River authorities, harbour crews and small survey firms keep asking us for a boat that maps the bottom where a crewed launch can't go. Please design it: an uncrewed, radio-controlled, battery-electric bathymetry boat with a 1.8 m hull and a 900 mm beam. It carries an echo sounder, a GNSS receiver and up to 30 kg of extra payload. We'd sell about sixty a year at the upper middle of the market, so reliability comes before the last saving. We're a small boat workshop: no money for steel moulds, and two fitters build every boat.

It should run survey lines at 1.5 m/s for 4 hours and reach 2 m/s, on 24 V and 380 W at full throttle. Loaded draft is 320 mm at most. Ready to launch, without payload, it should weigh 44.5 kg. It travels in a van: 2.4 m overall, and under 950 mm high once the top gear is lowered by hand. Batteries must ship without lithium paperwork. Sealing is IP67, in fresh and salt water, and if it floods fully loaded it must still float. If the radio drops out the drive must stop within 2 s, and people at the bank need a way to kill it by hand.

The sounder has a 130 mm body, 186 mm flanges and four M6 studs on a 168 mm circle. It must come out by hand at the bank. The receiver has a 5/8-11 thread and must sit within 50 mm, in plan, of the sounder's axis. Give customers a spare 5/8-11 mount aft and a place for an action camera with the usual two-finger foot. People grab whatever stands highest, so 100 N on the receiver or the spare mount mustn't break anything. Whatever touches bottom first must take 300 N sideways without opening the hull.

# The design

## What the brief turns into

- **Thrust.** About 330 W at the shaft through a 140 mm propeller gives ideally (2 × 1000 × 0.0154 × 330²)^⅓ = 150 N at standstill. I take two thirds, 100 N. The throttle cap leaves 268 W, and so about 87 N, but the loads and comparisons below keep the 100 N.
- **Energy.** Four hours on 720 Wh is 180 W on average. Instruments, modem and camera take about 21 W of it.
- **Side force at full helm.** At 2 m/s the propeller passes at most 1000 × 0.0154 × 3.6 = 55 kg/s, so turning that stream costs 55 × 2 × sin 40° = 71 N. With the outside of the duct I take 100 N. Together with 80 N of thrust, that is 130 N on the leg.
- **Knocks** in chop and in the van: 5 g.

## Choices that set the layout

| Question | Taken | Rejected, and why |
|---|---|---|
| Hull | Monohull, flat keel pad, 12° vee | Catamaran: two 200 mm hulls would sink about 175 mm at 81 kg, against 100 mm, and hardly hold the electronics |
| Drive | One steerable pod | Two fixed thrusters 600 mm apart: 50 N each way turns the boat with 30 N·m. The pod gives 100 × sin 40° × 0.82 m = 53 N·m with one motor and one controller |
| Sounder | Well through the hull | Pole over the side: exposed, and it needs its own alignment |
| Receiver | Arch across the well | Mast beside the well: the 276 mm well plate keeps it at least 155 mm off axis |
| Batteries | Three NiMH packs, 24 V 10 Ah | Lithium would save some 5 kg, but brings the paperwork |

The receiver stands 42 mm ahead of the sounder's axis. Packs sit forward and electronics aft, each under a bought hatch.

## Shells from single-sided tools

Sixty boats a year repay a forming plug, but no steel mould, and hand-laid glass fibre would take too many of the fitters' hours. Hull and deck are vacuum-formed from 4 mm ABS, which leaves about 3.3 and 3.6 mm. Forming asks for draft and soft corners: the deck's sides lean 18° and its edge has a 16 mm radius. The two flanges are bonded, and a rubber rail covers the seam.

Thin skin needs its loads spread. Each skeg is screwed into a strip on a 240 × 350 mm ABS doubler. The arch's feet stand over 220 mm aluminium runners under the deck. Knees tie the transom's bolts to the floor and to the aft mast's backing.

Ten foam blocks make 7 × 6.75 + 3 × 3 = 56 litres.

## Keeping the steering torque small

The duct's middle lies 154 mm behind the foot of the steering tube. With a straight tube, 100 N there asks 15 N·m, above the servo's 10 N·m peak. So the tube is cranked 100 mm forward. The lever falls to 54 mm and the torque to 5.4 N·m. Friction in the bushes, under the loads worked out below, adds (470 + 600) × 0.2 × 0.0125 = 2.7 N·m. The sum of 8 N·m is above the servo's 6 N·m rating but within its peak, so full helm at 2 m/s is for short turns only. Before release the control board has to limit the helm at full throttle, or a servo rated for more than 8 N·m has to replace this one.

A 100 mm link and two 40 mm arms carry the servo's turn 1:1. At 40° and the servo's peak the link sees 10 / (0.04 × cos 40°) = 326 N. Bolted posts stop the tiller 4° past its travel.

The tube turns in two acetal bushes, 81 mm between centres, since rolling bearings would gather salt. The pod's axis lies 291 mm below the lower bush, so 130 N gives 38 N·m there:

- tube, 25 × 2 mm: 38,000 / 770 = 49 MPa, about a quarter of yield for 316;
- upper bush 470 N, lower bush 600 N, or 0.9 MPa on 25 × 28 mm.

Three 12 mm pillars alone would each see 470 / 3 × 42 mm = 6.6 N·m at their ends, close to where an M5 joint opens. Two 10 mm webs in a vee take most of that shear instead. The whole head stands above water, so the hull has no shaft hole.

## The pod

A frameless motor (1.3 N·m at 2,400 rpm, 327 W) drives the propeller directly, and the water cools its housing. The front 6001 bearing is fixed and the rear one floats. Two lip seals with grease between them run on a ground track. A 90 mm pitch at 40 turns a second is 3.6 m/s, or about 3.4 m/s under the throttle cap, which leaves room for slip at 2 m/s. The duct clears the blades by just under 2 mm. In salt water a zinc anode protects the aluminium, which is bolted to stainless steel.

## Materials and processes

| Pieces | Material | Process |
|---|---|---|
| Hull, deck, dome | ABS | Vacuum-formed, routed |
| Arch, skegs, plates, brackets, trays | Aluminium 5052-H32 | Laser-cut, bent where needed; mostly anodised or powder-coated |
| Pod housing, tail cap, bearing housings, collar, arms | Aluminium 6061-T6 | Turned or milled, coated |
| Steering tube; its flange | Stainless 316 | Bent; laser-cut, welded on, then faced |
| Propeller shaft | Stainless 316 | Turned and ground |
| Bushes, nose cap | Acetal | Turned |
| Sonar adapter | HDPE | Milled |
| Propeller, duct, camera mount, cable cleat | PA12 | Printed from powder, so no moulds |
| Hatches, servo, motor, enclosures, plugs, packs | Various | Bought |

## Power, stop and cables

Each pack has its own 20 A fuse and meets the others through ideal diodes. A keyed isolator cuts everything. The drive has a 30 A fuse for its 26 A peak, and a contactor. The emergency stop's two break contacts cut the contactor's coil and the servo without any software. The control board drops the throttle 1 s after the signal is lost, and arms again only at neutral.

The board also caps the throttle. At four fifths efficiency, 327 W at the shaft would take 409 W, and with 21 W for the electronics and 24 W for the servo the packs would give 454 W, 74 W too much. So the fitters set each boat's ceiling at 356 W from the packs, with the helm still, which leaves the servo its 24 W. They do it with the boat tied up, the packs full and everything switched on, since the motor then draws most. At standstill the drive then gets 356 - 21 = 335 W, and the shaft about 268 W. Under way the water meets the blades at a smaller angle, so at the same throttle both get less, and less again as the packs run down.

Circuits that mustn't be swapped have different plugs. The motor cable runs down inside the steering tube, with a slack loop above it. Leads to the enclosures' lids have service loops, so a lid rises 150 mm for a fuse.

## Building and servicing

1. Bond doublers, well tube and knees into the hull; fit brackets, skegs and trays; bond in eight of the foam blocks.
2. Equip the deck, with the other two blocks under it; bond it on and push on the rail.
3. Lower boxes and packs through the hatches; drop in the sounder.
4. Build the steering head; push the finished leg up through its bushes; fix the collar and clamp the tiller; close the dome.
5. Fit arch and instruments.

Two knobs let the arch fold forward once its leads are unplugged. That comes first when the sounder is lifted out: it needs 240 mm of lift, and its top would meet the arch after about 200 mm. Three wing nuts then free it with its plate.

Each boat comes with a cradle: two frames of 18 mm plywood, 740 mm wide, joined by two battens between the skegs. They stand 140 and 915 mm ahead of the stern rail, on either side of the centre of gravity at some 0.6 m, and clear of skegs and sounder. The hull has the same vee at both places, so both frames have one outline, lined with foam. The keel rests 205 mm above the floor, which lifts the skegs 25 mm off it. Webbing ties the aft frame to the two handles, and the fore frame over the deck between well and fore hatch. Even with all its weight at deck height, 445 mm up, the boat would tip only past arctan(370 / 445) = 40°. In the van the cradle is lashed to the floor.

## Against the brief

| Target | Verdict |
|---|---|
| 1.8 m hull, 900 mm beam | Met |
| 2.4 m overall | Met: 2.11 m, 2.13 m at full helm |
| Under 950 mm lowered | Met: the aft mast ends at 855 mm, and at 855 + 25 = 880 mm in the cradle |
| 44.5 kg ready | **Missed**: the pieces add up to about 51 kg. Even lithium packs would leave 46 kg, so can you accept 51 kg plus the payload's tie-downs? |
| 30 kg of payload | **Missed** so far: the hull floats it, but has no tie-downs for it yet. Before release it needs some that hold 30 × 9.81 × 5 = 1,470 N, and foam to float their weight, since flooded lift has only about 3 kg to spare. Their place and the deck's strength there have to be worked out first: on the free foredeck, some 0.67 m ahead of the centre of buoyancy, 30 kg would press the bow about 6° down, and the side decks are only some 130 mm wide |
| 320 mm loaded draft | To be tested: about 280 mm, where the immersed hull makes some 80 litres |
| 1.5 m/s for 4 h | To be tested: some 155 W is left for drive and steering |
| 2 m/s | To be tested under the throttle cap, which under way leaves less than the 268 W at the shaft of standstill: wave drag climbs above about 1.5 m/s at this length, and has to be worked out against the thrust first |
| 24 V, 380 W | Met by the throttle cap: 335 W for the drive, 21 W for the electronics and 24 W for the servo make 380 W. Only surges, as the motor speeds up or the servo works above its rating, pass that for moments |
| No lithium | Met by the packs; receiver and camera must also be bought without lithium cells |
| IP67 | To be tested |
| Floats flooded with 30 kg | To be tested with the tie-downs and their foam aboard: about 84 kg of lift against 81 kg without them |
| Stop within 2 s, and by hand | To be tested: the throttle drops after 1 s, then the propeller runs down; the deck button serves anyone within reach, and from the bank switching off the transmitter counts as a lost signal |
| Sounder out by hand | Met, once the arch is folded forward: the 186 mm flanges pass the well's 194 mm bore, and the plate takes the four M6 studs on their 168 mm circle |
| Receiver within 50 mm | Met: 42 mm |
| Spare mount, camera | Camera met: its two fingers fit the mount's 3.3 mm gaps on an M5 screw. Spare mount **missed** for instruments threaded like the receiver: the aft mast ends in an inside 5/8-11 thread. A stud like the fore mast's must replace that socket, and would end 20 mm higher |
| 100 N up top | To be tested: an estimated 23 MPa in the deck under the arch, against a yield of 40. On the spare mount, 43 N·m puts 36 MPa in the mast, against some 240; its foot and the deck there are still to be worked out. So are the rod antennas, which stand over 10 mm above the receiver and may have to become flexible |
| 300 N sideways | To be tested: 145 MPa in the skeg, below yield; the skin is estimated at 20 MPa |
| Upper-middle price | Not costed: parts and the two fitters' hours a boat must be added up before release, the hours also against sixty boats a year |

These weak spots stay open. Flooded and fully loaded, the boat lies with its aft deck awash and has little stability left; its righting moment must be calculated, and foam added high and outboard if that falls short. Hard over at 2 m/s, the servo works above its rated torque. The drive's cables cross the aft hatch and must be laid aside before it opens. Ashore the boat must stand strapped into its cradle, or its 51 kg can topple onto someone's feet. The model below doesn't have the payload's tie-downs, their foam and the spare mount's stud yet; the cradle stays ashore and isn't drawn.

design.py (build123d, millimetres) builds the pieces and their assembly, and ends with product, the parts list, where each made piece names the folder of its shop programs. Its other words: bodies: what moves as one, the first standing still; joins: how the copies of a body hold; joints: a tree, each at 0 in the pose drawn; holds_by: the pair that keeps a setting, or hand, or load; loops: pins that close a linkage; cables: drawn only; order: each copy with the way it comes from, and how far; show: about six seconds of the product at work; yearly: how many are made in a year; spec: the ratings, loads, sizes and flows of such a product; drives: what moves each axis; tools: tool points with their payload; balances: it walks, flies, swims or balances. Part 1 of 5:

FILE: design.py
"""Uncrewed survey boat: a vacuum-formed hull with a sonar well, an antenna arch and one steerable electric pod.

x is starboard, y runs forward from the stern rail, z rises from the tips of the skegs.
"""

from functools import cache
from math import acos, asin, cos, degrees, atan, hypot, pi, radians, sin, tan

from build123d import *


def sind(angle):
    return sin(radians(angle))


def cosd(angle):
    return cos(radians(angle))


def tand(angle):
    return tan(radians(angle))


def polar(radius, angle):
    return radius * cosd(angle), radius * sind(angle)


def ring(radius, count, first=0):
    """Evenly spaced places on a circle."""
    return [polar(radius, first + 360 * k / count) for k in range(count)]


def grid(across, along):
    """The corners of a centred rectangle."""
    return [(x * across / 2, y * along / 2) for y in (-1, 1) for x in (-1, 1)]


SIDES = (-1, 1)  # port, starboard

# ---------------------------------------------------------------- stock and standard parts
THIN, SHEET, PLATE = 2, 3, 4  # aluminium 5052
BEND_R = {THIN: 2, SHEET: 4, PLATE: 5}
SQUEEZE = 0.85  # what is left of a flat gasket's thickness
PITCH = {3: 0.5, 4: 0.7, 5: 0.8, 6: 1, 8: 1.25}
CLEAR = {3: 3.4, 4: 4.5, 5: 5.5, 6: 6.6}
BUTTON_HEAD = {4: (7.6, 2.2), 5: (9.5, 2.75), 6: (10.5, 3.3)}  # ISO 7380: across, high
CAP_HEAD = {3: 5.5, 4: 7, 5: 8.5, 6: 10}  # ISO 4762
SUNK_HEAD = 2.24  # ISO 10642, in diameters
LOCK_NUT = {4: (7, 3.2, 5), 5: (8, 4.7, 6.2), 6: (10, 5.2, 7), 8: (13, 6.8, 9.2)}  # ISO 10511: flats, hexagon, whole height
WASHER = {4: (4.3, 9, 0.8), 5: (5.3, 10, 1), 6: (6.4, 12, 1.6), 8: (8.4, 21, 4)}  # ISO 7089; DIN 7349 for M8
CLINCH = {4: (5.4, 0.9, 7.9, 2), 6: (8.7, 0.9, 11, 4)}  # self-clinching nuts: shank, its length, body, its height
WAVE_T = 0.5  # DIN 137, pressed flat
TAPPING_D, TAPPING_L, TAPPING_PILOT = 4.8, 16, 3.8
UNC_D, UNC_PITCH, UNC_CLEAR = 15.875, 2.309, 16.5  # 5/8-11 UNC, the survey instrument thread
FINE_PITCH = 1.5  # panel threads of sockets and glands

# ---------------------------------------------------------------- hull and deck
LENGTH, BEAM = 1800, 900
SEAM_Z, DECK_Z = 350, 420
KEEL_Z = 180
ABS_SHEET, HULL_WALL, DECK_WALL = 4, 3.3, 3.6  # the sheet, and what forming leaves of it
SIDE_LEAN, SHOULDER_LEAN, ENTRY_LEAN = 1.7, 19, 36  # heading of the outline where side, shoulder and entry end
SHEER = (0, LENGTH, BEAM / 2, 70, 130)  # an outline: stern, bow, half beam, stern corner radius, nose radius
FLANGE_IN, DECK_FOOT_IN = 5, 22  # from the outside of the rail
DECK_DRAFT, DECK_ROUND, FLANGE_ROUND = 18, 16, 5
TRANSOM_Y, TRANSOM_RAKE = 26, 8
TOPSIDE_LOW_Z = 165
TOPSIDE_HIGH = (TRANSOM_Y, LENGTH - 24, BEAM / 2 - 24, 46, 106)
TOPSIDE_LOW = (TRANSOM_Y + (SEAM_Z - TOPSIDE_LOW_Z) * tand(TRANSOM_RAKE), 1640, 400, 46, 60)
PAD_HALF, DEADRISE = 130, 12  # flat keel pad and vee bottom
ROCKER_Y, ROCKER_R = 900, 2500  # the keel rises to the stem from here
KEEL_R, PAD_EDGE_R, CHINE_R = 200, 60, 18
FLOOR_Z, UNDER_DECK_Z = KEEL_Z + HULL_WALL, DECK_Z - DECK_WALL
RAIL_TOP_Z, RAIL_H, RAIL_W, RAIL_WALL = 360, 40, 18, 4
DRAIN_Z, DRAIN_D = 212, 16  # as low as the transom's flat allows; the bow is lifted to drain
DRAIN_FLANGE, DRAIN_FLANGE_T, DRAIN_HOLE_D, DRAIN_L = (60, 30), 2, 20, 12
DRAIN_BARREL_D, DRAIN_SCREWS, DRAIN_TONGUE = DRAIN_HOLE_D - 0.3, ring(21, 2), (62, 28)  # the socket is bolted through a tongue of the transom's doubler
BREATHER_AT, BREATHER_D = (-146, 110), 32  # lets heated air and the packs' gas out, and no water in
ESTOP_AT, ESTOP_D, ESTOP_DEPTH, ESTOP_BEZEL = (62, 110), 22, 20, (32, 14)  # IEC 60947-5-5 emergency stop, on deck between the handles, ahead of the dome
ESTOP_HEAD, ESTOP_STEM_D, ESTOP_TRAVEL = (40, 14), 16, 4

SKEG_X, SKEG_Y, SKEG_ROOT, SKEG_TIP, SKEG_FLANGE = 232, 220, 300, 90, 36
SKEG_TOP_Z, SKEG_MIDDLE_Y = KEEL_Z + (SKEG_X - PAD_HALF) * tand(DEADRISE), SKEG_Y + SKEG_ROOT / 2
SKEG_BOLT_OUT, SKEG_BOLTS = 23, (-115, 0, 115)
STRIP, STRIP_THREAD = (16, 260, 16), 11  # blind threads, so that the skegs come off a tight hull
SKEG_DOUBLER, SKEG_DOUBLER_R, SKEG_DOUBLER_OUT = (240, 350), 40, 25  # from keel pad to chine, so that the fin bends before the skin cracks
SIDE_FOAM = (40, 150, STRIP[2])  # a pad under a buoyancy block, level with the skeg strip
SIDE_PADS = [(115, 280), (115, 445), (40, 820)]  # outboard of the skeg, y: two on the doubler, one on the skin
# Seven large and three small blocks make 56 litres: swamped to its deck, the boat floats 84 kg, or 89 with the air in its sealed boxes; it weighs 51, and 81 with its payload
BLOCK, SMALL_BLOCK = (150, 300, 150), (150, 100, 200)
SIDE_BLOCKS = [(88, 205), (88, 507), (40, 895)]  # one on each pad
STERN_BLOCK_Y, MIDDLE_BLOCK_Y, FORE_BLOCK_Y, BOW_BLOCK_Y = 130, 926, 1423, 1575  # two on the floor, two under the foredeck

# ---------------------------------------------------------------- hatches and handles
AFT_HATCH, FORE_HATCH = (488, 446), (470, 324)
AFT_HATCH_Y, FORE_HATCH_Y = 378, 1097
HATCH_R, HATCH_H, HATCH_FLANGE = 65, 18, 4
LID_IN, LID_WALL, LID_LIP_Z = 2, 4, 7
HATCH_SCREW_IN, SEAT_IN, SKIRT_IN, OPENING_IN = 15, 23, 35, 38  # from the frame's edge
SEAT_Z, SKIRT_DEPTH, HATCH_SEAL = 10, 18, (8, 6)  # a hollow sponge section, which 0.05 N a mm squeezes by a third
LID_RIB_T, LID_RIB_Z, LID_RIB_IN, LID_RIB_END = 3, -16, 44, 56  # the ribs carry the latches' pull to the lid's corners
HINGE_X, HINGE_W, HINGE_IN, HINGE_Z = 134, 52, 8, 12
HINGE_PIN_D, HINGE_PIN_L, HINGE_LUG = 4, 100, 12
AFT_LATCHES, FORE_LATCHES = (-101, 101), (0,)
LID_PANEL_IN, LID_PANEL_END, LID_PANEL_DEPTH, LID_PANEL_SLOPE = 30, 150, 1, 10  # a shallow panel behind the latches
LATCH_IN, LATCH_FLOOR_Z, LATCH_DRAFT, LATCH_TURN = 68, 6, 15, 90  # each lever swings in a fan-shaped pocket
LATCH_HUB_R, LATCH_TIP_R, LATCH_L = 20, 12, 60
LATCH_DISH_D, LATCH_DISH_AFT, LATCH_DISH_DEPTH = 46, 46, 8  # a dish for the finger, in the pocket's floor
LATCH_STEM_D, CAM_REACH, CAM_W, CAM_T, CAM_RAMP = 14, LATCH_IN - 27, 22, 12, (7, 3.6)
HANDLE_X, HANDLE_Y, HANDLE_BOLTS, HANDLE_L, HANDLE_W, HANDLE_H = 328, 202, 132, 168, 28, 45
HANDLE_SEAT = 8
BACKING_W, BACKING_END = 36, 15

# ---------------------------------------------------------------- sonar well
WELL_Y, WELL_PLATE_D = 758, 276
WELL_D, WELL_WALL, WELL_HOLE_D, WELL_L = 200, 3, 200.4, DECK_Z - KEEL_Z - 1
WELL_SPIGOT_D, KEEL_HOLE_D = 197.4, 197.8  # the pipe's shoulder stands on the floor
WELL_RING_D, WELL_RING_T, WELL_BACKING_D, WELL_BACKING_T = 230, 10, 220, SHEET
WELL_LUG_D, WELL_LUG_R = 28, 10  # the backing widens round each stud
WELL_STUDS, WELL_STUD_L, WELL_STUD_CLEAR = ring(116, 3, 60), 25, 7  # wing nuts on these hold the plate, which lifts out with the sonar
SONAR_D, SONAR_TOP_Z = 130, 466
SONAR_FLANGE_D, SONAR_FLANGE_T, SONAR_STUD_Z, STUD_PROUD = 186, 12, 364, 19
SONAR_STUDS, SONAR_SPACER = ring(84, 4), (12, 7, DECK_Z - SONAR_STUD_Z)
ADAPTER_D, ADAPTER_BORE, ADAPTER_T, ADAPTER_SINK, ADAPTER_SCREWS = 191, SONAR_D + 0.5, 15, 6, ring(80, 4, 45)
SONAR_PLUG = (-30, -25)
CLEAT_AT, CLEAT_TURN, CLEAT, CLEAT_GAP, CLEAT_SADDLE, CLEAT_SCREWS, CLEAT_FLOOR = 103, 225, (62, 44, 92), 46, 46, (-12, 12), 8.3

# ---------------------------------------------------------------- sockets and plugs: panel thread, barrel, flange, plug across, plug long
# Only circuits that may be swapped without harm share a plug: the large ones differ in barrel and poles, the M12 ones in their coding
POWER, PHASES, SOUNDER = ((20, barrel, 28, 30, 100) for barrel in (22, 24, 20))  # packs, motor, sonar
SIGNAL = (12, 12, 18, 17, 58)  # M12, IEC 61076-2
COAX, COAX_PITCH = (12.7, 11.11, 18, 15, 55), 0.907  # TNC, 50 ohm: 1/2-28 in the panel, 7/16-28 UNEF coupling
POD_PLUG, DOME_SOCKET_L, DOME_SOCKET_THREAD = (16, 16, 22, 21, 70), 18, 6  # slim enough to pass tiller, collar and bushes with the leg
SOCKET_FLANGE, SOCKET_BARREL, SOCKET_SHANK, SOCKET_PLAY = 3, 12, 16, 0.4
SOCKET_FLAT = 1  # on each socket's panel thread; in a D-shaped hole it takes the torque of the plug's coupling ring
PANEL_AT, PANEL, PANEL_OPENING, PANEL_GASKET_T = (-218, 702), (136, 112), (108, 80), 2
PANEL_SCREW_SPAN = (122, 96)
PANEL_SCREWS = [*grid(*PANEL_SCREW_SPAN), *grid(PANEL_SCREW_SPAN[0] / 3, PANEL_SCREW_SPAN[1]), *ring(PANEL_SCREW_SPAN[0] / 2, 2)]
PANEL_Z = DECK_Z + PANEL_GASKET_T * SQUEEZE
PANEL_POWER = [(-30, -22), (6, -22)]  # motor, sonar
PANEL_SIGNAL = [(42, -27), (42, 27), (-14, 27), (-42, 27)]  # servo, camera, GNSS, compass
PANEL_COAX = [(14, 27), (42, 0)]  # control antenna, data antenna

# ---------------------------------------------------------------- arch, masts, instruments
ARCH_Y, ARCH_Z, ARCH_W, ARCH_HALF, ARCH_SLOPE = 800, 686, 80, 172, 50
WING_L, LAP_FROM, LAP_BOLTS, ARCH_WINDOW_W = 140, 88, (-26, 26), 54
LAP_MIDDLE = (LAP_FROM + WING_L) / 2
LEG_X, LEG_FOOT_Z, LEG_WINDOW_Z, LEG_END_R = 308, 431, 518, 16
# With its knobs out and its leads unplugged the arch folds forward on the leg screws, clear of the well, until its knees rest on the feet
LEG_SCREW_Z, KNOB_Z, KNOB_AHEAD = 506, 451, 24
LEG_HOLE_D = 6.2  # close, so that the receiver returns to its place
FOOT_W, FOOT_SHOULDER, FOOT_TOP_R, FOOT_BOLT_IN, FOOT_BOLTS = 34, 38, 14, 22, 52
FOOT_BACKING, FOOT_BACKING_OUT = (32, 220), 28  # a runner outboard of the bolts, where it passes the connector backing
FOOT_TONGUE, FOOT_BACKING_R = (2 * FOOT_BACKING_OUT - FOOT_BACKING[0], 72), 10
FOOT_BOND = 0.2  # a line of flexible methacrylate, kept by spacer beads, lets the deck grow along the runner
ARCH_SLOT_X, ARCH_SLOT = 66, (44, 10)
FOOT_X = LEG_X - PLATE
ANTENNA_X, ANTENNA_AFT, LOBE_AFT, LOBE_ROOT, LOBE_TIP = 110, 48, 82, 88, 56
ANTENNA_D, ANTENNA_TOP_Z, ANTENNA_BASE_H, ANTENNA_SEAM, ANTENNA_BEVEL = 22, 1060, 22, 232, 35
ANTENNA_THREAD, ANTENNA_PITCH = UNC_D, 1.058  # 5/8-24 UNEF, the N-type connector thread
MAST_D, MAST_BORE = 34, 31
AFT_MAST_Y, AFT_MAST_TOP_Z, RECEIVER_Z = 110, 855, 843
FORE_FLANGE, FORE_FLANGE_SCREWS, AFT_FLANGE_D = (116, 76), (-47, 47), 70
MAST_COLLAR, MAST_SPIGOT, MAST_STUD_L, MAST_BOLT_L = 3, 38, 20, 31.75
SOCKET_THREAD, SOCKET_CORE, MAST_BACKING = 27.5, (13.5, 34.5), (240, 84)
RECEIVER_D, RECEIVER_SEAM, RECEIVER_H, RECEIVER_BAND, RADOME_RECESS = 174, 148, 204, 126, (48, 14, 4)
RECEIVER_PLUG, RECEIVER_WHIP, RECEIVER_UNDER = (-60, -12), (47, -46), 50
SMA_D, SMA_PITCH, SMA_L = 6.35, 0.706, 6  # 1/4-36 UNS, the whip's SMA coupling
COMPASS_AT, COMPASS_D, COMPASS_H, COMPASS_SEAM = (-142, 10), 48, 30, 20
CAMERA_X, CAMERA, CAMERA_PIVOT, CAMERA_UNDER = 144, (58, 48, 62), 30, 53
FINGER_T, FINGER_GAP, FINGER_R, MOUNT_BASE, MOUNT_SCREWS = 2.9, 3.3, 7.5, (38, 50, 6), (-18, 18)  # action-camera two-finger mount, M5
CAMERA_NUT, CAMERA_NUT_GRIP = (8, 4.7), 0.1  # ISO 4032 M5: flats, height; its pocket in the mount is so much tighter

# ---------------------------------------------------------------- steering head
TRANSOM_PLATE, TRANSOM_PLATE_Y, TRANSOM_PLATE_Z, TRANSOM_PLATE_R = (640, 285), -114.5, 390, 60
HEAD_Y, HEAD_D, SPACER_H, PILLAR_L, PILLAR_D = -138, 332, 12, 84, 12
BASE_Z = TRANSOM_PLATE_Z + SPACER_H + PLATE  # top of the base disc
HEAD_Z = BASE_Z + PILLAR_L + PLATE  # top of the head plate
STEER_AFT = 80
STEER_Y, STEER_RANGE = HEAD_Y - STEER_AFT, 40
PILLARS = [polar(136, angle) for angle in (228, 108, 12)]
WEB, WEB_WINDOW_D, WEB_SCREWS = (90, 10), 64, (-37, 37)  # two shear webs between the discs take the leg's moment off the pillars
WEB_X, WEB_Y, WEB_SPLAY = 41, 21, 25  # they stand in a vee, to brace the upper bush at every helm
HEAD_WINDOWS = [((-96, -10), 96), ((12, 98), 80), ((104, 66), 50)]  # centre, across
BASE_WINDOWS = [((-108, 45), 76), ((0, 82), 84), ((108, 70), 56)]
TRANSOM_WINDOWS = [((-120, 40), 64), ((0, 40), 96), ((120, 40), 64)]  # under the base disc, on either side of the brackets
HEAD_BOLT_X, HEAD_BOLT_Y, SPACER_D = 62, (-62, 88), 16
HEAD_BOLTS = [(side * HEAD_BOLT_X, y) for side in SIDES for y in HEAD_BOLT_Y]
BRACKET_X, BRACKET_AFT_Y, BRACKET_RAIL_Y, BRACKET_TOP_W, BRACKET_FOOT_W = 80, -225, -8, 26, 34
BRACKET_LOW_Z, BRACKET_HIGH_Z, TRANSOM_BOLT_X, TRANSOM_BOLT_Z = 215, 312, 108, (227, 300)
DOUBLER, DOUBLER_WINDOW, DOUBLER_WINDOW_UP = (270, 100), (130, 44), 10
KNEE_X, KNEE_FLANGE, KNEE_FOOT_Y, KNEE_WINDOWS, KNEE_WINDOW_D = 88, 28, (72, 180), [(114, 250), (104, 345)], 60
DOME_D, DOME_RIM_D, DOME_H, DOME_DRAFT, DOME_ROUND, DOME_FLARE = 303, 336, 98, 3, 10, 4
DOME_SHEET, DOME_WALL = 4.5, 2.4  # the sheet, and what forming leaves of it
NOTCH_X, NOTCH_Y, NOTCH_R = -70, 50, 14
DOME_SCREWS = ring(162, 8, 263)
GLAND_Y, GLAND_Z, GLAND_D, GLAND_SEAL_T = (74, 104), 68, 16, 1.5  # motor cable, servo lead
TUBE_D, TUBE_WALL, TUBE_FLAT, TUBE_FLAT_L = 25, 2, 0.6, 20
BUSH_D, BUSH_BORE, BUSH_L, BUSH_FLANGE_D, BUSH_FLANGE_T = 32, 25.35, 28, 40, 3
HOUSING_W, HOUSING_T, HOUSING_R, HOUSING_SCREWS = 100, 6, 6, grid(80, 80)
HOUSING_RING_D, HOUSING_RING_H, HOUSING_DISH_D, HOUSING_DISH_Z = 88, 15, 74, 9
RING_DIMPLES, RING_DIMPLE = ring((HOUSING_RING_D + HOUSING_DISH_D) / 4, 18, 10), (4, 2)
HOUSING_SPIGOT_D, HOUSING_SPIGOT_L = 44, BUSH_L - HOUSING_DISH_Z
UPPER_FLANGE_D, UPPER_FLANGE_T, UPPER_BARREL_D, UPPER_SPIGOT, UPPER_SCREWS = 64, 6, 42, 6, ring(26.5, 3, 5)
UPPER_Z = HEAD_Z - PLATE + UPPER_SPIGOT - BUSH_L
COLLAR_D, COLLAR_H, COLLAR_Z = 64, 26, BASE_Z + HOUSING_DISH_Z + BUSH_FLANGE_T
COLLAR_NECK_D, END_FLOAT, HUB_BORE, COLLAR_SCREWS = 38, 0.6, 25.15, (90, 180)
COLLAR_L = UPPER_Z - BUSH_FLANGE_T - END_FLOAT - COLLAR_Z
LINK_L, LINK_W, LINK_TURN, CRANK = 100, 16, 35, 40  # a parallelogram, 1:1
ARM_Z, ARM_T, ARM_W = HEAD_Z + 4, 16, 18
EAR, SLIT = 14, 3  # the split clamp behind each hub, with an M5 bolt at its middle
LINK_PIN_D, LINK_PIN_L = 6, 6  # ISO 7379 shoulder screws
STOP_R, STOP_SPARE = 42, 4  # two more spacers, bolted on as the tiller's stops
STOP_TURN = STEER_RANGE + STOP_SPARE + 90 - degrees(acos((ARM_W + SPACER_D) / 2 / STOP_R))
STOPS = [polar(STOP_R, LINK_TURN + 90 + side * STOP_TURN) for side in SIDES]
SERVO, SERVO_SHAFT_IN, SERVO_TURN = (97, 44, 82), 22, -26
SERVO_SHAFT_D, SERVO_FLAT, SERVO_BOSS_D, SERVO_LEAD = 10, 1, 20, 39
TILLER_HUB, HORN_HUB = (44, HUB_BORE, 6, -90 - LINK_TURN), (28, SERVO_SHAFT_D, 5, 90)  # across, bore, set screw, its angle from the arm
SERVO_SCREWS = [(x, y) for x in (-13, 52) for y in (-15, 15)]

# ---------------------------------------------------------------- pod, along its axis aft from the foot of the steering tube; all under water
POD_Z, POD_D, POD_FRONT, POD_BACK = 110, 76, -34, 105
CHAMBER_D, CHAMBER_END, FRONT_BEARING, BACK_BEARING = 40, 22, 27, 95
BEARING_BORE, BEARING_D, BEARING_W, BEARING_SEAT = 12, 28, 8, 27.99  # 6001 C3; the front one is fast in an M7 seat
FLOATING_SEAT = 28.01  # H7: the rear outer ring slides
STATOR_D, STATOR_BORE, STATOR_FROM, STATOR_L, WINDING_D, WINDING_L = 60, 36.6, 46, 40, 54, 8
ROTOR_D, ROTOR_BORE, KEY_W, KEY_L, KEY_DEPTH = 35.4, 15, 4, 20, 2.5
SADDLE_Y, TUBE_FLANGE, TUBE_FLANGE_SCREWS = 32, (42, 58), grid(32, 42)
TUBE_FLANGE_STOCK, TUBE_FLANGE_T = 8, 7  # the O-ring's side is faced after welding, flat within 0.05 and to Ra 0.8
SADDLE_RING, SADDLE_GROOVE = (28, 2), (3, 1.5)  # O-ring; its groove's width and depth
CABLE_PORT_D, CABLE_PORT_END, WIRE_HOLE_D, WIRE_HOLE_Y, WIRE_HOLE_L = 20, 10, 10, 21, 31
NOSE_LAND, NOSE_SPIGOT, NOSE_SCREWS, NOSE_RING = 8, 9, ring(25, 4), (36, 2)
ANODE, ANODE_SEAT, ANODE_SCREWS = (40, 30, 8), 4, (-15, 15)  # on a bare flat opposite the saddle
TAIL_FLANGE, TAIL_END, TAIL_CONE, TAIL_SCREWS, TAIL_RING = 8, 136, (56, 40), ring(34, 4, 45), (55, 2.5)
SEAL_D, SEAL_W, SEALS = 24, 7, (125, 118)  # lip seals 12 x 24 x 7, pressed home one on the other, with grease between their lips
PROP_D, PROP_PITCH, HUB_FROM, HUB_L, HUB_D = 140, 90, 138, 34, (40, 28)
BLADE = [(12, 26, 7), (28, 38, 5.5), (44, 46, 4.2), (58, 42, 3.2), (66, 28, 2.6), (PROP_D / 2, 12, 2.2)]  # radius, chord, thickness
THRUST_WASHER, HUB_NIP = (20, 10, 2.5), 0.2  # DIN 1440, on the shaft's shoulder: across, bore, thick; the nut squeezes the hub so far, and then seats on steel
HUB_SEAT = HUB_FROM + THRUST_WASHER[2]
DRIVE_PIN_D, DRIVE_PIN_L, DRIVE_PIN_AT, DRIVE_PIN_PLAY, SHAFT_END = 3, 20, HUB_SEAT + 3, 1, 186  # the pin lies clear of its slot's end, and carries torque only
DUCT_FROM, DUCT_L, DUCT_BORE, DUCT_D, DUCT_HUB_T, STRUT_T = 126, 56, PROP_D + 4, 166, 6, 5
SLEEVE_D, SLEEVE_HEAD, SLEEVE_GRIP, SLEEVE_BOSS_D = 7, (11, 1), 0.05, 14  # compression limiters take the tail screws' preload past the duct's nylon
TUBE_FLANGE_Z = POD_Z + SADDLE_Y
TUBE_L, TUBE_FOOT_L, TUBE_SUNK = 373, 50, TUBE_FLANGE_T - 1
POD_LEAD, TUBE_BEND, TUBE_BEND_R = 100, 45, 60  # the tube is cranked forward, so that the duct's side force acts close behind the steering axis
TUBE_KNEE_Z = TUBE_FOOT_L + TUBE_BEND_R * tand(TUBE_BEND / 2)
TUBE_PATH = [(0, POD_LEAD, 0), (0, POD_LEAD, TUBE_KNEE_Z), (0, 0, TUBE_KNEE_Z + POD_LEAD / tand(TUBE_BEND)), (0, 0, TUBE_L)]
MOTOR_CABLE_D, BUNG = 9, (22.5, 14, 3)  # three cores of 2.5 mm2; the bung round them: across, long, brim

# ---------------------------------------------------------------- inside the hull
BEARER, BEARER_W, AFT_BEARER_L, FORE_BEARER_L, BEARER_END = 25, 12, 200, 130, 20
AFT_BEARERS_Y, FORE_BEARERS_Y = (205, 465), (1020, 1130)
TRAY_Z = FLOOR_Z + BEARER
TRAY, TRAY_Y, TRAY_LIP = (424, 300), sum(AFT_BEARERS_Y) / 2, 20
TRAY_WINDOWS = [(-122, 110, 230), (140, 86, 230)]  # x, across, along; between them the tray spreads the speed controller's heat
PACK, PACK_X, PACK_Y = (72, 172, 130), (-72, 0, 72), sum(FORE_BEARERS_Y) / 2  # 20 NiMH D cells each
CRADLE, CRADLE_H, PAD_T, STRAP_W, STRAP_T, PACK_OUTLET = (228, 184), 35, 5, 50, 2, 14
LINER_W, LINER_H, LINER_Z = 4.3, 10, 14  # the packs squeeze it to 4
PACK_LEAD_IN, PACK_LOOP = 4, (20, 130, 20)  # a lifting loop over the strap: wide, long, high
PACK_Z = TRAY_Z + THIN + PAD_T
CONTROL_BOX, CONTROL_X, COMMS_BOX, COMMS_X = (200, 240, 72), 88, (120, 200, 58), -122  # without their lids
BOX_Z, BOX_WALL, BOX_LID_H, BOX_POST_IN, BOX_LUG, BOX_BOSS_Z = TRAY_Z + THIN, 3, 16, 9, 14, 9
LID_LIFT = 150  # service loops in all their leads let the boxes' lids rise so far
CONTROL_POWER = [(x, 36) for x in (-69, -23, 23, 69)]  # in the wall, a finger apart: motor, three packs
CONTROL_SIGNAL = [(x, 75) for x in (-65, -22, 22)]  # in the lid: instrument supply, servo, emergency stop
COMMS_SIGNAL = [(x, 32) for x in (-34, 0, 34)]  # in the wall: GNSS, sounder, compass
COMMS_LID_SIGNAL, COMMS_COAX_AT = [(36, 62), (0, 62)], (-36, 62)  # in the lid: supply, camera; antenna
ISOLATOR_AT, ISOLATOR_SCREWS, AUX_AT, LID_SOCKET_AT = (50, 10), (-24, 24), (-35, 10), (65, 75)
ISOLATOR_FLANGE, ISOLATOR_FLANGE_T, ISOLATOR_NECK_D, ISOLATOR_THREAD, ISOLATOR_GASKET_T = (62, 34), 10, 24, 7.5, 1.5
KEY_LUG_Z, BOX_BOSS_THREAD, TOGGLE_BUSH = 10, 7.5, 5
BOARD, BOARD_T, BOARD_HOLES, BOARD_HOLE_D = (100, 70), 1.6, grid(90, 60), 3.2
CONTROL_BOARD_AT, COMMS_BOARD_AT = Pos(0, -68), Pos(0, -35) * Rot(Z=90)
CONTROL_PORTS = {"supply": (-34, 27), "throttle": (-19, 27), "instruments": (-4, 27), "servo": (12, 27), "receiver": (30, 27), "stop": (12, 12), "contactor": (-12, 1)}
COMMS_PORTS = {"supply": (30, -27), "modem": (-2, -27), "camera": (15, -27), "GNSS": (30, 27), "sounder": (14, 27), "compass": (-2, 27)}
ESC, ESC_AT, RADIO, RADIO_AT, MODEM, MODEM_AT = (50, 76, 28), (-55, 25), (26, 46, 14), (80, -5), (64, 36, 12), (0, 42)
ESC_SCREWS, ESC_THREAD = grid(38, 66), 7
HEAT_PLATE, HEAT_BOSS, HEAT_PAD_T, HEAT_PAD_GAP = (56, 82), (44, 48), 1, 0.8  # the boss reaches through the box's floor to a soft pad on the tray
COMBINER, COMBINER_AT, FUSE_BLOCK, FUSE_BLOCK_AT = (70, 36, 18), (45, 62), (30, 44, 24), (8, 10)
CONTACTOR, CONTACTOR_AT, SHUNT, SHUNT_AT = (28, 28, 26), (-8, 58), (30, 50, 14), (-76, -62)

# ---------------------------------------------------------------- turned outlines: (diameter, z), with the radius of an arc that ends there
EDGE = 0.5  # lead-in chamfer
SPACER_OUTSIDE = [(SPACER_D - 2 * EDGE, 0), (SPACER_D, EDGE), (SPACER_D, SPACER_H - EDGE), (SPACER_D - 2 * EDGE, SPACER_H)]
PILLAR_OUTSIDE = [(PILLAR_D - 2 * EDGE, 0), (PILLAR_D, EDGE), (PILLAR_D, PILLAR_L - EDGE), (PILLAR_D - 2 * EDGE, PILLAR_L)]
PILLAR_THREAD = 14
BUSH_OUTSIDE = [(BUSH_FLANGE_D, -BUSH_FLANGE_T), (BUSH_FLANGE_D, 0), (BUSH_D + 0.08, 0), (BUSH_D + 0.08, BUSH_L - 1), (BUSH_D - 1, BUSH_L)]


def chamfered_bore(d, start, end):
    return [(d + 2 * EDGE, start), (d, start + EDGE), (d, end - EDGE), (d + 2 * EDGE, end)]


BUSH_INSIDE = chamfered_bore(BUSH_BORE, -BUSH_FLANGE_T, BUSH_L)
UPPER_SEAT = BUSH_L - UPPER_SPIGOT
UPPER_OUTSIDE = [(UPPER_BARREL_D - 2 * EDGE, 0), (UPPER_BARREL_D, EDGE), (UPPER_BARREL_D, UPPER_SEAT - UPPER_FLANGE_T), (UPPER_FLANGE_D, UPPER_SEAT - UPPER_FLANGE_T),
                 (UPPER_FLANGE_D, UPPER_SEAT), (UPPER_BARREL_D, UPPER_SEAT), (UPPER_BARREL_D, BUSH_L - EDGE), (UPPER_BARREL_D - 2 * EDGE, BUSH_L)]
UPPER_INSIDE = chamfered_bore(BUSH_D, 0, BUSH_L)
COLLAR_OUTSIDE = [(COLLAR_D - 2, 0), (COLLAR_D, 1), (COLLAR_D, COLLAR_H - 1), (COLLAR_D - 2, COLLAR_H), (COLLAR_NECK_D, COLLAR_H), (COLLAR_NECK_D, COLLAR_L - EDGE), (COLLAR_NECK_D - 2 * EDGE, COLLAR_L)]
COLLAR_INSIDE = chamfered_bore(HUB_BORE, 0, COLLAR_L)
WELL_OUTSIDE = [(WELL_SPIGOT_D - 2 * EDGE, 0), (WELL_SPIGOT_D, EDGE), (WELL_SPIGOT_D, HULL_WALL), (WELL_D, HULL_WALL), (WELL_D, WELL_L - 1), (WELL_D - 2, WELL_L)]
WELL_INSIDE = [(WELL_D - 2 * WELL_WALL, 0), (WELL_D - 2 * WELL_WALL, WELL_L - 1), (WELL_D - 2 * WELL_WALL + 2, WELL_L)]
SPIGOT_D = MAST_BORE - 0.4  # room for the adhesive
SOCKET_OUTSIDE = [(MAST_D - 2 * EDGE, 0), (MAST_D, EDGE), (MAST_D, MAST_COLLAR), (SPIGOT_D, MAST_COLLAR), (SPIGOT_D, MAST_COLLAR + MAST_SPIGOT - 1), (SPIGOT_D - 2, MAST_COLLAR + MAST_SPIGOT)]
STUD_RELIEF, STUD_HOLLOW = (12.6, -4, 0), (20, 30)
STUD_OUTSIDE = [(12.6, -MAST_STUD_L), (UNC_D, 1.6 - MAST_STUD_L), (UNC_D, 0), *SOCKET_OUTSIDE]
POD_OUTSIDE = [(POD_D - 2 * EDGE, POD_FRONT), (POD_D, POD_FRONT + EDGE), (POD_D, POD_BACK - EDGE), (POD_D - 2 * EDGE, POD_BACK)]
POD_CHAMBER = [(CHAMBER_D + 1.4, POD_FRONT), (CHAMBER_D, POD_FRONT + 1.5), (CHAMBER_D, CHAMBER_END), (SEAL_D, CHAMBER_END)]
POD_MOTOR_BORE = [(SEAL_D, FRONT_BEARING), (BEARING_SEAT, FRONT_BEARING), (BEARING_SEAT, FRONT_BEARING + BEARING_W - EDGE), (BEARING_D + 2 * EDGE, FRONT_BEARING + BEARING_W),
                  (WINDING_D + 2, FRONT_BEARING + BEARING_W), (WINDING_D + 2, STATOR_FROM), (STATOR_D, STATOR_FROM), (STATOR_D, POD_BACK - 1.5), (STATOR_D + 1.4, POD_BACK)]
NOSE_OUTSIDE = [(0, POD_FRONT - NOSE_LAND - POD_D / 2), (POD_D, POD_FRONT - NOSE_LAND, POD_D / 2), (POD_D, POD_FRONT), (CHAMBER_D - 0.2, POD_FRONT),
                (CHAMBER_D - 0.2, POD_FRONT + NOSE_SPIGOT - EDGE), (CHAMBER_D - 1.2, POD_FRONT + NOSE_SPIGOT)]
NOSE_GROOVE, NOSE_HOLLOW = (CHAMBER_D - 3.2, POD_FRONT + 3, POD_FRONT + 5.8), (25, 34)  # O-ring groove: root, from, to
TAIL_OUTSIDE = [(STATOR_D - 1, BACK_BEARING), (STATOR_D - 0.06, BACK_BEARING + EDGE), (STATOR_D - 0.06, POD_BACK), (POD_D, POD_BACK), (POD_D, POD_BACK + TAIL_FLANGE),
                (TAIL_CONE[0], POD_BACK + TAIL_FLANGE), (TAIL_CONE[0], POD_BACK + TAIL_FLANGE + DUCT_HUB_T), (TAIL_CONE[1], TAIL_END)]
BACK_SEAT_END = BACK_BEARING + BEARING_W + 0.3  # end float
TAIL_INSIDE = [(BEARING_D + 2 * EDGE, BACK_BEARING), (FLOATING_SEAT, BACK_BEARING + EDGE), (FLOATING_SEAT, BACK_SEAT_END), (SEAL_D + 2 * EDGE, BACK_SEAT_END),
               (SEAL_D, BACK_SEAT_END + 1), (SEAL_D, SEALS[0] + SEAL_W), (BEARING_BORE + 4, SEALS[0] + SEAL_W), (BEARING_BORE + 4, TAIL_END)]
TAIL_GROOVE = (STATOR_D - 4, BACK_BEARING + 3, BACK_BEARING + 6.4)
SHAFT_SHOULDER, SHAFT_COLLAR_D, PROP_SEAT_D = HUB_FROM + HUB_L - HUB_NIP, 19, THRUST_WASHER[1] - 0.05
JOURNAL_D, TRACK_D = 12.005, 11.96  # k5 under the bearings; the seals' track is plunge-ground, and lets a bearing slide on
SHAFT_OUTSIDE = [(BEARING_BORE - 2 * EDGE, FRONT_BEARING), (JOURNAL_D, FRONT_BEARING + EDGE), (JOURNAL_D, FRONT_BEARING + BEARING_W), (ROTOR_BORE - 0.6, FRONT_BEARING + BEARING_W),
                 (ROTOR_BORE - 0.03, FRONT_BEARING + BEARING_W + EDGE), (ROTOR_BORE - 0.03, STATOR_FROM + STATOR_L), (SHAFT_COLLAR_D, STATOR_FROM + STATOR_L), (SHAFT_COLLAR_D, BACK_BEARING - 3),
                 (ROTOR_BORE, BACK_BEARING - 3), (ROTOR_BORE, BACK_BEARING), (JOURNAL_D, BACK_BEARING), (JOURNAL_D, BACK_BEARING + BEARING_W), (TRACK_D, BACK_BEARING + BEARING_W + 2),
                 (TRACK_D, HUB_FROM - 1), (TRACK_D - 0.6, HUB_FROM), (PROP_SEAT_D, HUB_FROM), (PROP_SEAT_D, SHAFT_SHOULDER), (8, SHAFT_SHOULDER), (8, SHAFT_END - 0.9), (6.2, SHAFT_END)]
CENTRE_HOLE = (2.9, 2.5)  # for the tailstock
SHAFT_RELIEF, THRUST_RELIEF = (6.2, SHAFT_SHOULDER, SHAFT_SHOULDER + 2), (9.5, HUB_FROM, HUB_FROM + 1)


# ================================================================ shapes and features that the pieces share
ON_FLOOR = (Align.CENTER, Align.CENTER, Align.MIN)
HANGING = (Align.CENTER, Align.CENTER, Align.MAX)
FLIP = Rot(X=180)


def facing(point, way):
    """A place whose z axis points that way."""
    return Location(Plane(point, z_dir=way))


def beneath(place, grip):
    """The place of a nut or washer on the far side of a screw's grip."""
    return place * Pos(Z=-grip) * FLIP


def level(points, z):
    return [Pos(x, y, z) for x, y in points]


def drill(places, d, depth):
    """Plain holes, down from each place."""
    with Locations(*places):
        Cylinder(d / 2, depth, align=HANGING, mode=Mode.SUBTRACT)


def tap(places, d, depth):
    """Blind threads, with three pitches of core hole beyond them."""
    drill(places, d, depth)
    drill(places, d - PITCH[d], depth + 3 * PITCH[d])


def pierce(points, d):
    """Round holes in a sketch."""
    with Locations(*points):
        Circle(d / 2, mode=Mode.SUBTRACT)


def d_shape(d, play=0):
    """The section of a socket's panel thread, or with play that of its hole."""
    with BuildSketch(mode=Mode.PRIVATE) as section:
        Circle((d + play) / 2)
        with Locations(((d + play) / 2 - SOCKET_FLAT, 0)):
            Rectangle(d, d, align=(Align.MIN, Align.CENTER), mode=Mode.SUBTRACT)
    return section.face()


def socket_holes(places, kind, depth):
    """D-shaped holes, down from each place."""
    for place in places:
        extrude(place * d_shape(kind[0], SOCKET_PLAY), -depth, mode=Mode.SUBTRACT)


def half_section(outside, inside=None):
    """The section of a turned piece about z, from its outlines."""
    inside = inside or [(0, outside[0][1]), (0, outside[-1][1])]
    corners = [*outside, *inside[::-1], outside[0]]
    with BuildSketch(mode=Mode.PRIVATE) as section:
        with BuildLine():
            for a, b in zip(corners, corners[1:]):
                start, end = (a[0] / 2, a[1]), (b[0] / 2, b[1])
                if len(b) == 3:
                    RadiusArc(start, end, -b[2])
                elif start != end:
                    Line(start, end)
        make_face()
    return Plane.XZ * section.face()


def groove(root, start, end, outside):
    revolve(half_section([(outside + 1, start), (outside + 1, end)], [(root, start), (root, end)]), mode=Mode.SUBTRACT)


def bent_section(points, t):
    """The section of bent sheet: points follow one face, and the metal lies to their left."""
    points = [Vector(p) for p in points]
    ways = [(b - a).normalized() for a, b in zip(points, points[1:])]
    lefts = [Vector(-w.Y, w.X) for w in (ways[0], *ways, ways[-1])]
    others = [p + (a + b) * (t / (1 + a.dot(b))) for p, a, b in zip(points, lefts, lefts[1:])]
    with BuildSketch(mode=Mode.PRIVATE) as section:
        Polygon(*others, *points[::-1], align=None)
        for near, far, a, b in zip(points[1:], others[1:], ways, ways[1:]):
            inner, outer = (far, near) if a.cross(b).Z > 0 else (near, far)
            fillet(section.vertices().sort_by_distance(inner)[0], BEND_R[t])
            fillet(section.vertices().sort_by_distance(outer)[0], BEND_R[t] + t)
    return section.face()


def plan(stern, bow, half, corner, nose, inset=0):
    """A boat's outline in tangent arcs: transom, corner, side, shoulder, entry, nose. The shoulder has half the entry's radius."""
    a0, a1, a2 = SIDE_LEAN, SHOULDER_LEAN, ENTRY_LEAN
    across = (cosd(a0) - cosd(a1)) / 2 + cosd(a1) - cosd(a2)
    along = (sind(a1) - sind(a0)) / 2 + sind(a2) - sind(a1)
    width = half - corner * (1 - cosd(a0)) - nose * cosd(a2)
    run = bow - stern - corner * (1 + sind(a0)) - nose * (1 - sind(a2))
    side = (run * across - width * along) / (cosd(a0) * across - sind(a0) * along)
    entry = (width - side * sind(a0)) / across
    starboard = [(corner, 90 + a0), (None, 0), (entry / 2, a1 - a0), (entry, a2 - a1)]
    with BuildSketch(mode=Mode.PRIVATE) as outline:
        with BuildLine():
            edge = Line((corner - half, stern + inset), (half - corner, stern + inset))
            for radius, turn in (*starboard, (nose, 180 - 2 * a2), *starboard[::-1]):
                edge = JernArc(edge @ 1, edge % 1, radius - inset, turn) if radius else Line(edge @ 1, edge @ 1 + (edge % 1) * side)
        make_face()
    return outline.face()


def hatch_outline(size, inset):
    RectangleRounded(size[0] - 2 * inset, size[1] - 2 * inset, HATCH_R - inset)


def hatch_band(size, outer, inner):
    with BuildSketch(mode=Mode.PRIVATE) as band:
        hatch_outline(size, outer)
        RectangleRounded(size[0] - 2 * inner, size[1] - 2 * inner, HATCH_R - inner, mode=Mode.SUBTRACT)
    return band.face()


def hatch_screws(size):
    x, y = size[0] / 2 - HATCH_SCREW_IN, size[1] / 2 - HATCH_SCREW_IN
    return [(0, -y), (0, y), *grid(2 * x, size[1] - 2 * HATCH_R), (-HINGE_X, y), (HINGE_X, y)]


def box_posts(size):
    return grid(size[0] - 2 * BOX_POST_IN, size[1] - 2 * BOX_POST_IN)


def box_lugs(size):
    return grid(size[0] + BOX_LUG, size[1] - 60)


def on_wall(size, points):
    """Places on a box's forward wall."""
    return [facing((x, size[1] / 2, z), (0, 1, 0)) for x, z in points]


def on_bottom(side, out, y):
    """A place on the vee bottom, so far outboard of the skeg; z points into the water."""
    return Location(Plane((side * (SKEG_X + out * cosd(DEADRISE)), y, SKEG_TOP_Z + out * sind(DEADRISE)), x_dir=(side * cosd(DEADRISE), 0, sind(DEADRISE)), z_dir=(side * sind(DEADRISE), 0, -cosd(DEADRISE))))


def on_rocker(y, length):
    """The place of a block that stands with both ends on the floor, where this begins to rise to the stem."""
    radius = ROCKER_R - HULL_WALL
    aft, fore = (radius * (1 - cos(asin(max(0, y + end * length / 2 - ROCKER_Y) / radius))) for end in SIDES)
    return Pos(0, y, FLOOR_Z + (aft + fore) / 2) * Rot(X=degrees(asin((fore - aft) / length)))


def on_transom(x, z):
    """A place on the transom; z points aft."""
    return Location(Plane((x, TRANSOM_Y + (SEAM_Z - z) * tand(TRANSOM_RAKE), z), x_dir=(1, 0, 0), z_dir=(0, -cosd(TRANSOM_RAKE), -sind(TRANSOM_RAKE))))


def on_wing(down, across=0, lift=0):
    """A place on the arch's starboard slope; x points down it."""
    return Pos(ARCH_HALF, 0, 0) * Rot(Y=ARCH_SLOPE) * Pos(down, across, lift)


def radial(angle, radius, z):
    """A place on a hub whose z axis points outward."""
    return facing((*polar(radius, angle), z), (*polar(1, angle), 0))


# ================================================================ where things stand
WELL = Pos(0, WELL_Y)
ARCH = Pos(0, ARCH_Y, ARCH_Z)
BOTH_WAYS = (Rot(Z=180), Rot(Z=0))  # port, starboard
HEAD = Pos(0, HEAD_Y)
STEER = Pos(0, STEER_Y)
STEER_ON_HEAD = Pos(0, -STEER_AFT)
SERVO_SHAFT = STEER * Pos(*polar(LINK_L, LINK_TURN))
SERVO_ON_HEAD = HEAD.inverse() * SERVO_SHAFT * Rot(Z=SERVO_TURN)
CRANK_TURN = Rot(Z=LINK_TURN + 90)
WEBS_ON_HEAD = [Pos(side * WEB_X, WEB_Y) * Rot(Z=90 - side * WEB_SPLAY) for side in SIDES]
WEB_FEET = [tuple((web * Pos(x, 0)).position)[:2] for web in WEBS_ON_HEAD for x in WEB_SCREWS]
POD = STEER * Pos(0, POD_LEAD, POD_Z) * Rot(X=90)
HATCHES = [(AFT_HATCH, Pos(0, AFT_HATCH_Y, DECK_Z)), (FORE_HATCH, Pos(0, FORE_HATCH_Y, DECK_Z))]
AFT_FRAME, FORE_FRAME = (place for _, place in HATCHES)
CONTROL, COMMS = Pos(CONTROL_X, TRAY_Y, BOX_Z), Pos(COMMS_X, TRAY_Y, BOX_Z)
CONTROL_TOP = CONTROL * Pos(Z=CONTROL_BOX[2] + BOX_LID_H)
COMMS_TOP = COMMS * Pos(Z=COMMS_BOX[2] + BOX_LID_H)
PACK_SOCKET = facing((0, PACK[1] / 2 + PACK_OUTLET, PACK[2] - 24), (0, 1, 0))
CLEAT_ON_WELL = Rot(Z=CLEAT_TURN) * Pos(CLEAT_AT, 0)

SKEG_HOLES = [on_bottom(side, SKEG_BOLT_OUT, SKEG_MIDDLE_Y + y) for side in SIDES for y in SKEG_BOLTS]
STRIP_HOLES = [Pos(0, y) * FLIP for y in SKEG_BOLTS]
SKEG_DOUBLER_HOLES = [(SKEG_BOLT_OUT - SKEG_DOUBLER_OUT, y) for y in SKEG_BOLTS]
TRANSOM_HOLES = [on_transom(side * TRANSOM_BOLT_X, z) for side in SIDES for z in TRANSOM_BOLT_Z]
DOUBLER_AT = on_transom(0, sum(TRANSOM_BOLT_Z) / 2)
DRAIN = on_transom(0, DRAIN_Z)
DRAIN_HOLES = [DRAIN * place for place in level(DRAIN_SCREWS, 0)]
HATCH_HOLES = [place * Pos(x, y) for size, place in HATCHES for x, y in hatch_screws(size)]
HANDLES = [Pos(side * HANDLE_X, HANDLE_Y, DECK_Z) for side in SIDES]
HANDLE_HOLES = [place * Pos(0, end * HANDLE_BOLTS / 2) for place in HANDLES for end in SIDES]
FOOT_CENTRES = [Pos(side * (FOOT_X - FOOT_BOLT_IN), ARCH_Y, DECK_Z) for side in SIDES]
FOOT_HOLES = [place * Pos(0, end * FOOT_BOLTS / 2) for place in FOOT_CENTRES for end in SIDES]
WELL_HOLES = [WELL * place for place in level(WELL_STUDS, DECK_Z)]
PANEL_HOLES = [Pos(*PANEL_AT) * place for place in level(PANEL_SCREWS, DECK_Z)]
AFT_MAST = Pos(0, AFT_MAST_Y, DECK_Z)
BREATHER, BREATHER_HOLE_D = Pos(*BREATHER_AT, DECK_Z), BREATHER_D + SOCKET_PLAY
ESTOP, ESTOP_HOLE_D = Pos(*ESTOP_AT, DECK_Z), ESTOP_D + SOCKET_PLAY

DECK_HOLES = {CLEAR[4]: HATCH_HOLES + PANEL_HOLES, CLEAR[6]: WELL_HOLES + HANDLE_HOLES + FOOT_HOLES, BREATHER_HOLE_D: [BREATHER], ESTOP_HOLE_D: [ESTOP]}
GLAND_HOLES = [facing((NOTCH_X + (GLAND_Z - DOME_WALL) * tand(DOME_DRAFT), y, GLAND_Z), (-cosd(DOME_DRAFT), 0, sind(DOME_DRAFT))) for y in GLAND_Y]
SADDLE = facing((0, SADDLE_Y, 0), (0, 1, 0))
ANODE_AT = Pos(0, -SADDLE_Y) * Rot(X=90)
ANODE_HOLES = [ANODE_AT * Pos(x, 0) for x in ANODE_SCREWS]
SADDLE_HOLES = [facing((x, SADDLE_Y, z), (0, 1, 0)) for x, z in TUBE_FLANGE_SCREWS]
WIRE_HOLE = Pos(0, WIRE_HOLE_Y, FRONT_BEARING + BEARING_W)
NOSE_HOLES = [place * FLIP for place in level(NOSE_SCREWS, POD_FRONT)]
TAIL_HOLES = level(TAIL_SCREWS, POD_BACK)
WEB_HOLES = [Pos(x, 0) * end for end in (FLIP, Pos(Z=PILLAR_L)) for x in WEB_SCREWS]
COLLAR_HOLES = [radial(angle, COLLAR_D / 2, COLLAR_H / 2) for angle in COLLAR_SCREWS]
KNOB_HOLES = [facing((0, end * KNOB_AHEAD, KNOB_Z - DECK_Z), (1, 0, 0)) for end in SIDES]  # two, as port and starboard share foot and leg


# ================================================================ hull and deck
def flange(inset):
    """The outline of a shell's flange; inside the skin, that of the forming tool's base."""
    return Pos(0, LENGTH / 2) * Face.make_rect(BEAM + 100, LENGTH + 100) if inset else plan(*SHEER, FLANGE_IN)


@cache
def hull_form(inset):
    """The hull's body with its flange, so far inside its skin: flared topsides on a vee bottom with a flat keel pad."""
    stem = inset * (hypot(1, (TOPSIDE_HIGH[1] - TOPSIDE_LOW[1]) / (SEAM_Z - TOPSIDE_LOW_Z)) - 1)
    with BuildPart(mode=Mode.PRIVATE) as topsides:
        loft([Pos(Z=z) * plan(stern, bow - stem, *rest, inset) for z, (stern, bow, *rest) in ((TOPSIDE_LOW_Z, TOPSIDE_LOW), (SEAM_Z, TOPSIDE_HIGH))], ruled=True)
    apex = KEEL_Z - PAD_HALF * tand(DEADRISE) + inset / cosd(DEADRISE)
    wide = BEAM / 2 + 50
    with BuildPart(mode=Mode.PRIVATE) as form:
        with BuildSketch(Plane.XZ.offset(-ROCKER_Y)) as vee:
            Polygon((0, apex), (wide, apex + wide * tand(DEADRISE)), (wide, 600), (-wide, 600), (-wide, apex + wide * tand(DEADRISE)), align=None)
            fillet(vee.vertices().sort_by(Axis.Y)[0], KEEL_R - inset)
        extrude(amount=ROCKER_Y)
        revolve(vee.sketch.face(), Axis((0, ROCKER_Y, KEEL_Z + ROCKER_R), (1, 0, 0)), 30)
        split(bisect_by=Plane.XY.offset(KEEL_Z + inset))
        fillet([e for e in form.faces().sort_by(Axis.Z)[0].edges() if e.center().Y > 1], PAD_EDGE_R - inset)
        add(topsides.part, mode=Mode.INTERSECT)
        bottom = [e for f in form.faces() if f.bounding_box().max.Z < SEAM_Z - 1 for e in f.edges()]
        fillet([e for e in bottom if bottom.count(e) == 1], CHINE_R - inset)
        extrude(Pos(Z=SEAM_Z - HULL_WALL + inset) * flange(inset), HULL_WALL + 4 * inset)
        fillet(form.faces().filter_by(Plane.XY).sort_by(Axis.Z)[-2].inner_wires()[0].edges(), FLANGE_ROUND + inset)
    return form.part


def make_hull():
    with BuildPart() as hull:
        add(hull_form(0))
        add(hull_form(HULL_WALL), mode=Mode.SUBTRACT)
        drill([WELL * Pos(Z=FLOOR_Z)], KEEL_HOLE_D, HULL_WALL)
        drill(SKEG_HOLES, CLEAR[5], 2 * HULL_WALL)
        drill(TRANSOM_HOLES, CLEAR[6], 2 * HULL_WALL)
        drill([DRAIN], DRAIN_HOLE_D, 2 * HULL_WALL)
        drill(DRAIN_HOLES, CLEAR[4], 2 * HULL_WALL)
    return hull.part


@cache
def deck_form(inset):
    """The deck's body with its flange, so far inside its skin."""
    foot = DECK_FOOT_IN + inset * (1 / cosd(DECK_DRAFT) - tand(DECK_DRAFT))
    with BuildPart(mode=Mode.PRIVATE) as form:
        extrude(Pos(Z=SEAM_Z + DECK_WALL - inset) * plan(*SHEER, foot), UNDER_DECK_Z - SEAM_Z, taper=DECK_DRAFT)
        fillet(form.faces().sort_by(Axis.Z)[-1].edges(), DECK_ROUND - inset)
        extrude(Pos(Z=SEAM_Z + DECK_WALL - inset) * flange(inset), -DECK_WALL - 4 * inset)
        fillet(form.faces().filter_by(Plane.XY).sort_by(Axis.Z)[1].inner_wires()[0].edges(), FLANGE_ROUND + inset)
    return form.part


def deck_openings():
    with BuildSketch(mode=Mode.PRIVATE) as openings:
        for size, place in HATCHES:
            with Locations((0, place.position.Y)):
                hatch_outline(size, SKIRT_IN - 1)
        with Locations((0, WELL_Y)):
            Circle(WELL_HOLE_D / 2)
        with Locations((0, AFT_MAST_Y)):
            Circle(UNC_CLEAR / 2)
        with Locations(PANEL_AT):
            RectangleRounded(*PANEL_OPENING, 10)
    return openings.sketch


def make_deck():
    with BuildPart() as deck:
        add(deck_form(0))
        add(deck_form(DECK_WALL), mode=Mode.SUBTRACT)
        extrude(Pos(Z=UNDER_DECK_Z) * deck_openings(), DECK_WALL, mode=Mode.SUBTRACT)
        for d, places in DECK_HOLES.items():
            drill(places, d, DECK_WALL)
    return deck.part


def make_rub_rail():
    """A soft profile that grips both flanges, with a skirt and a groove below them."""
    low, top, under = RAIL_TOP_Z - RAIL_H, SEAM_Z + DECK_WALL, SEAM_Z - HULL_WALL
    with BuildPart() as rail:
        with BuildSketch(Plane.YZ) as profile:
            Polygon((0, low), (RAIL_W - 6, low), (RAIL_W - 6, low + RAIL_WALL), (RAIL_WALL, low + RAIL_WALL), (RAIL_WALL, under - 3), (RAIL_W, under - 3), (RAIL_W, under),
                    (FLANGE_IN - 0.5, under), (FLANGE_IN - 0.5, top), (RAIL_W, top), (RAIL_W, RAIL_TOP_Z), (0, RAIL_TOP_Z), align=None)
            fillet(profile.vertices().group_by(Axis.X)[0], 6)
            pierce([(-1, under - 2)], 5)
        sweep(path=Pos(Z=SEAM_Z) * plan(*SHEER).outer_wire())
    return rail.part


def make_starboard_skeg():
    with BuildPart() as skeg:
        extrude(Plane.XZ * bent_section([polar(SKEG_FLANGE, DEADRISE), (0, 0), (0, -SKEG_TOP_Z)], SHEET), SKEG_ROOT, dir=(0, 1, 0))
        with BuildSketch(Plane.YZ) as fin:
            Polygon((0, 20), (0, -SKEG_TOP_Z), (SKEG_TIP, -SKEG_TOP_Z), (SKEG_ROOT, -24), (SKEG_ROOT, 20), align=None)
            fillet(fin.vertices().group_by(Axis.Y)[0], 30)
        extrude(amount=SKEG_FLANGE, mode=Mode.INTERSECT)
        drill([Pos(-SKEG_X, -SKEG_Y, -SKEG_TOP_Z) * place * Pos(Z=SHEET) for place in SKEG_HOLES[len(SKEG_BOLTS):]], CLEAR[5], SHEET)
    return skeg.part


def make_port_skeg():
    return mirror(make_starboard_skeg(), Plane.YZ)


def make_skeg_strip():
    with BuildPart() as strip:
        Box(*STRIP, align=ON_FLOOR)
        tap(STRIP_HOLES, 5, STRIP_THREAD)
    return strip.part


def make_skeg_doubler():
    with BuildPart() as doubler:
        with BuildSketch():
            RectangleRounded(*SKEG_DOUBLER, SKEG_DOUBLER_R)
            pierce(SKEG_DOUBLER_HOLES, CLEAR[5])
        extrude(amount=ABS_SHEET)
    return doubler.part


def make_side_foam():
    with BuildPart() as foam:
        Box(*SIDE_FOAM, align=ON_FLOOR)
    return foam.part


def make_transom_doubler():
    drain = Pos(0, (DOUBLER_AT.inverse() * DRAIN).position.Y)
    with BuildPart() as doubler:
        with BuildSketch():
            RectangleRounded(*DOUBLER, 12)
            with Locations(drain):
                RectangleRounded(*DRAIN_TONGUE, 8)
            pierce([drain], DRAIN_HOLE_D)
            pierce([drain * place for place in level(DRAIN_SCREWS, 0)], CLEAR[4])
            pierce([(p.X, p.Y) for p in ((DOUBLER_AT.inverse() * place).position for place in TRANSOM_HOLES)], CLEAR[6])
            with Locations((0, DOUBLER_WINDOW_UP)):
                RectangleRounded(*DOUBLER_WINDOW, 12, mode=Mode.SUBTRACT)
        extrude(amount=SHEET)
    return doubler.part
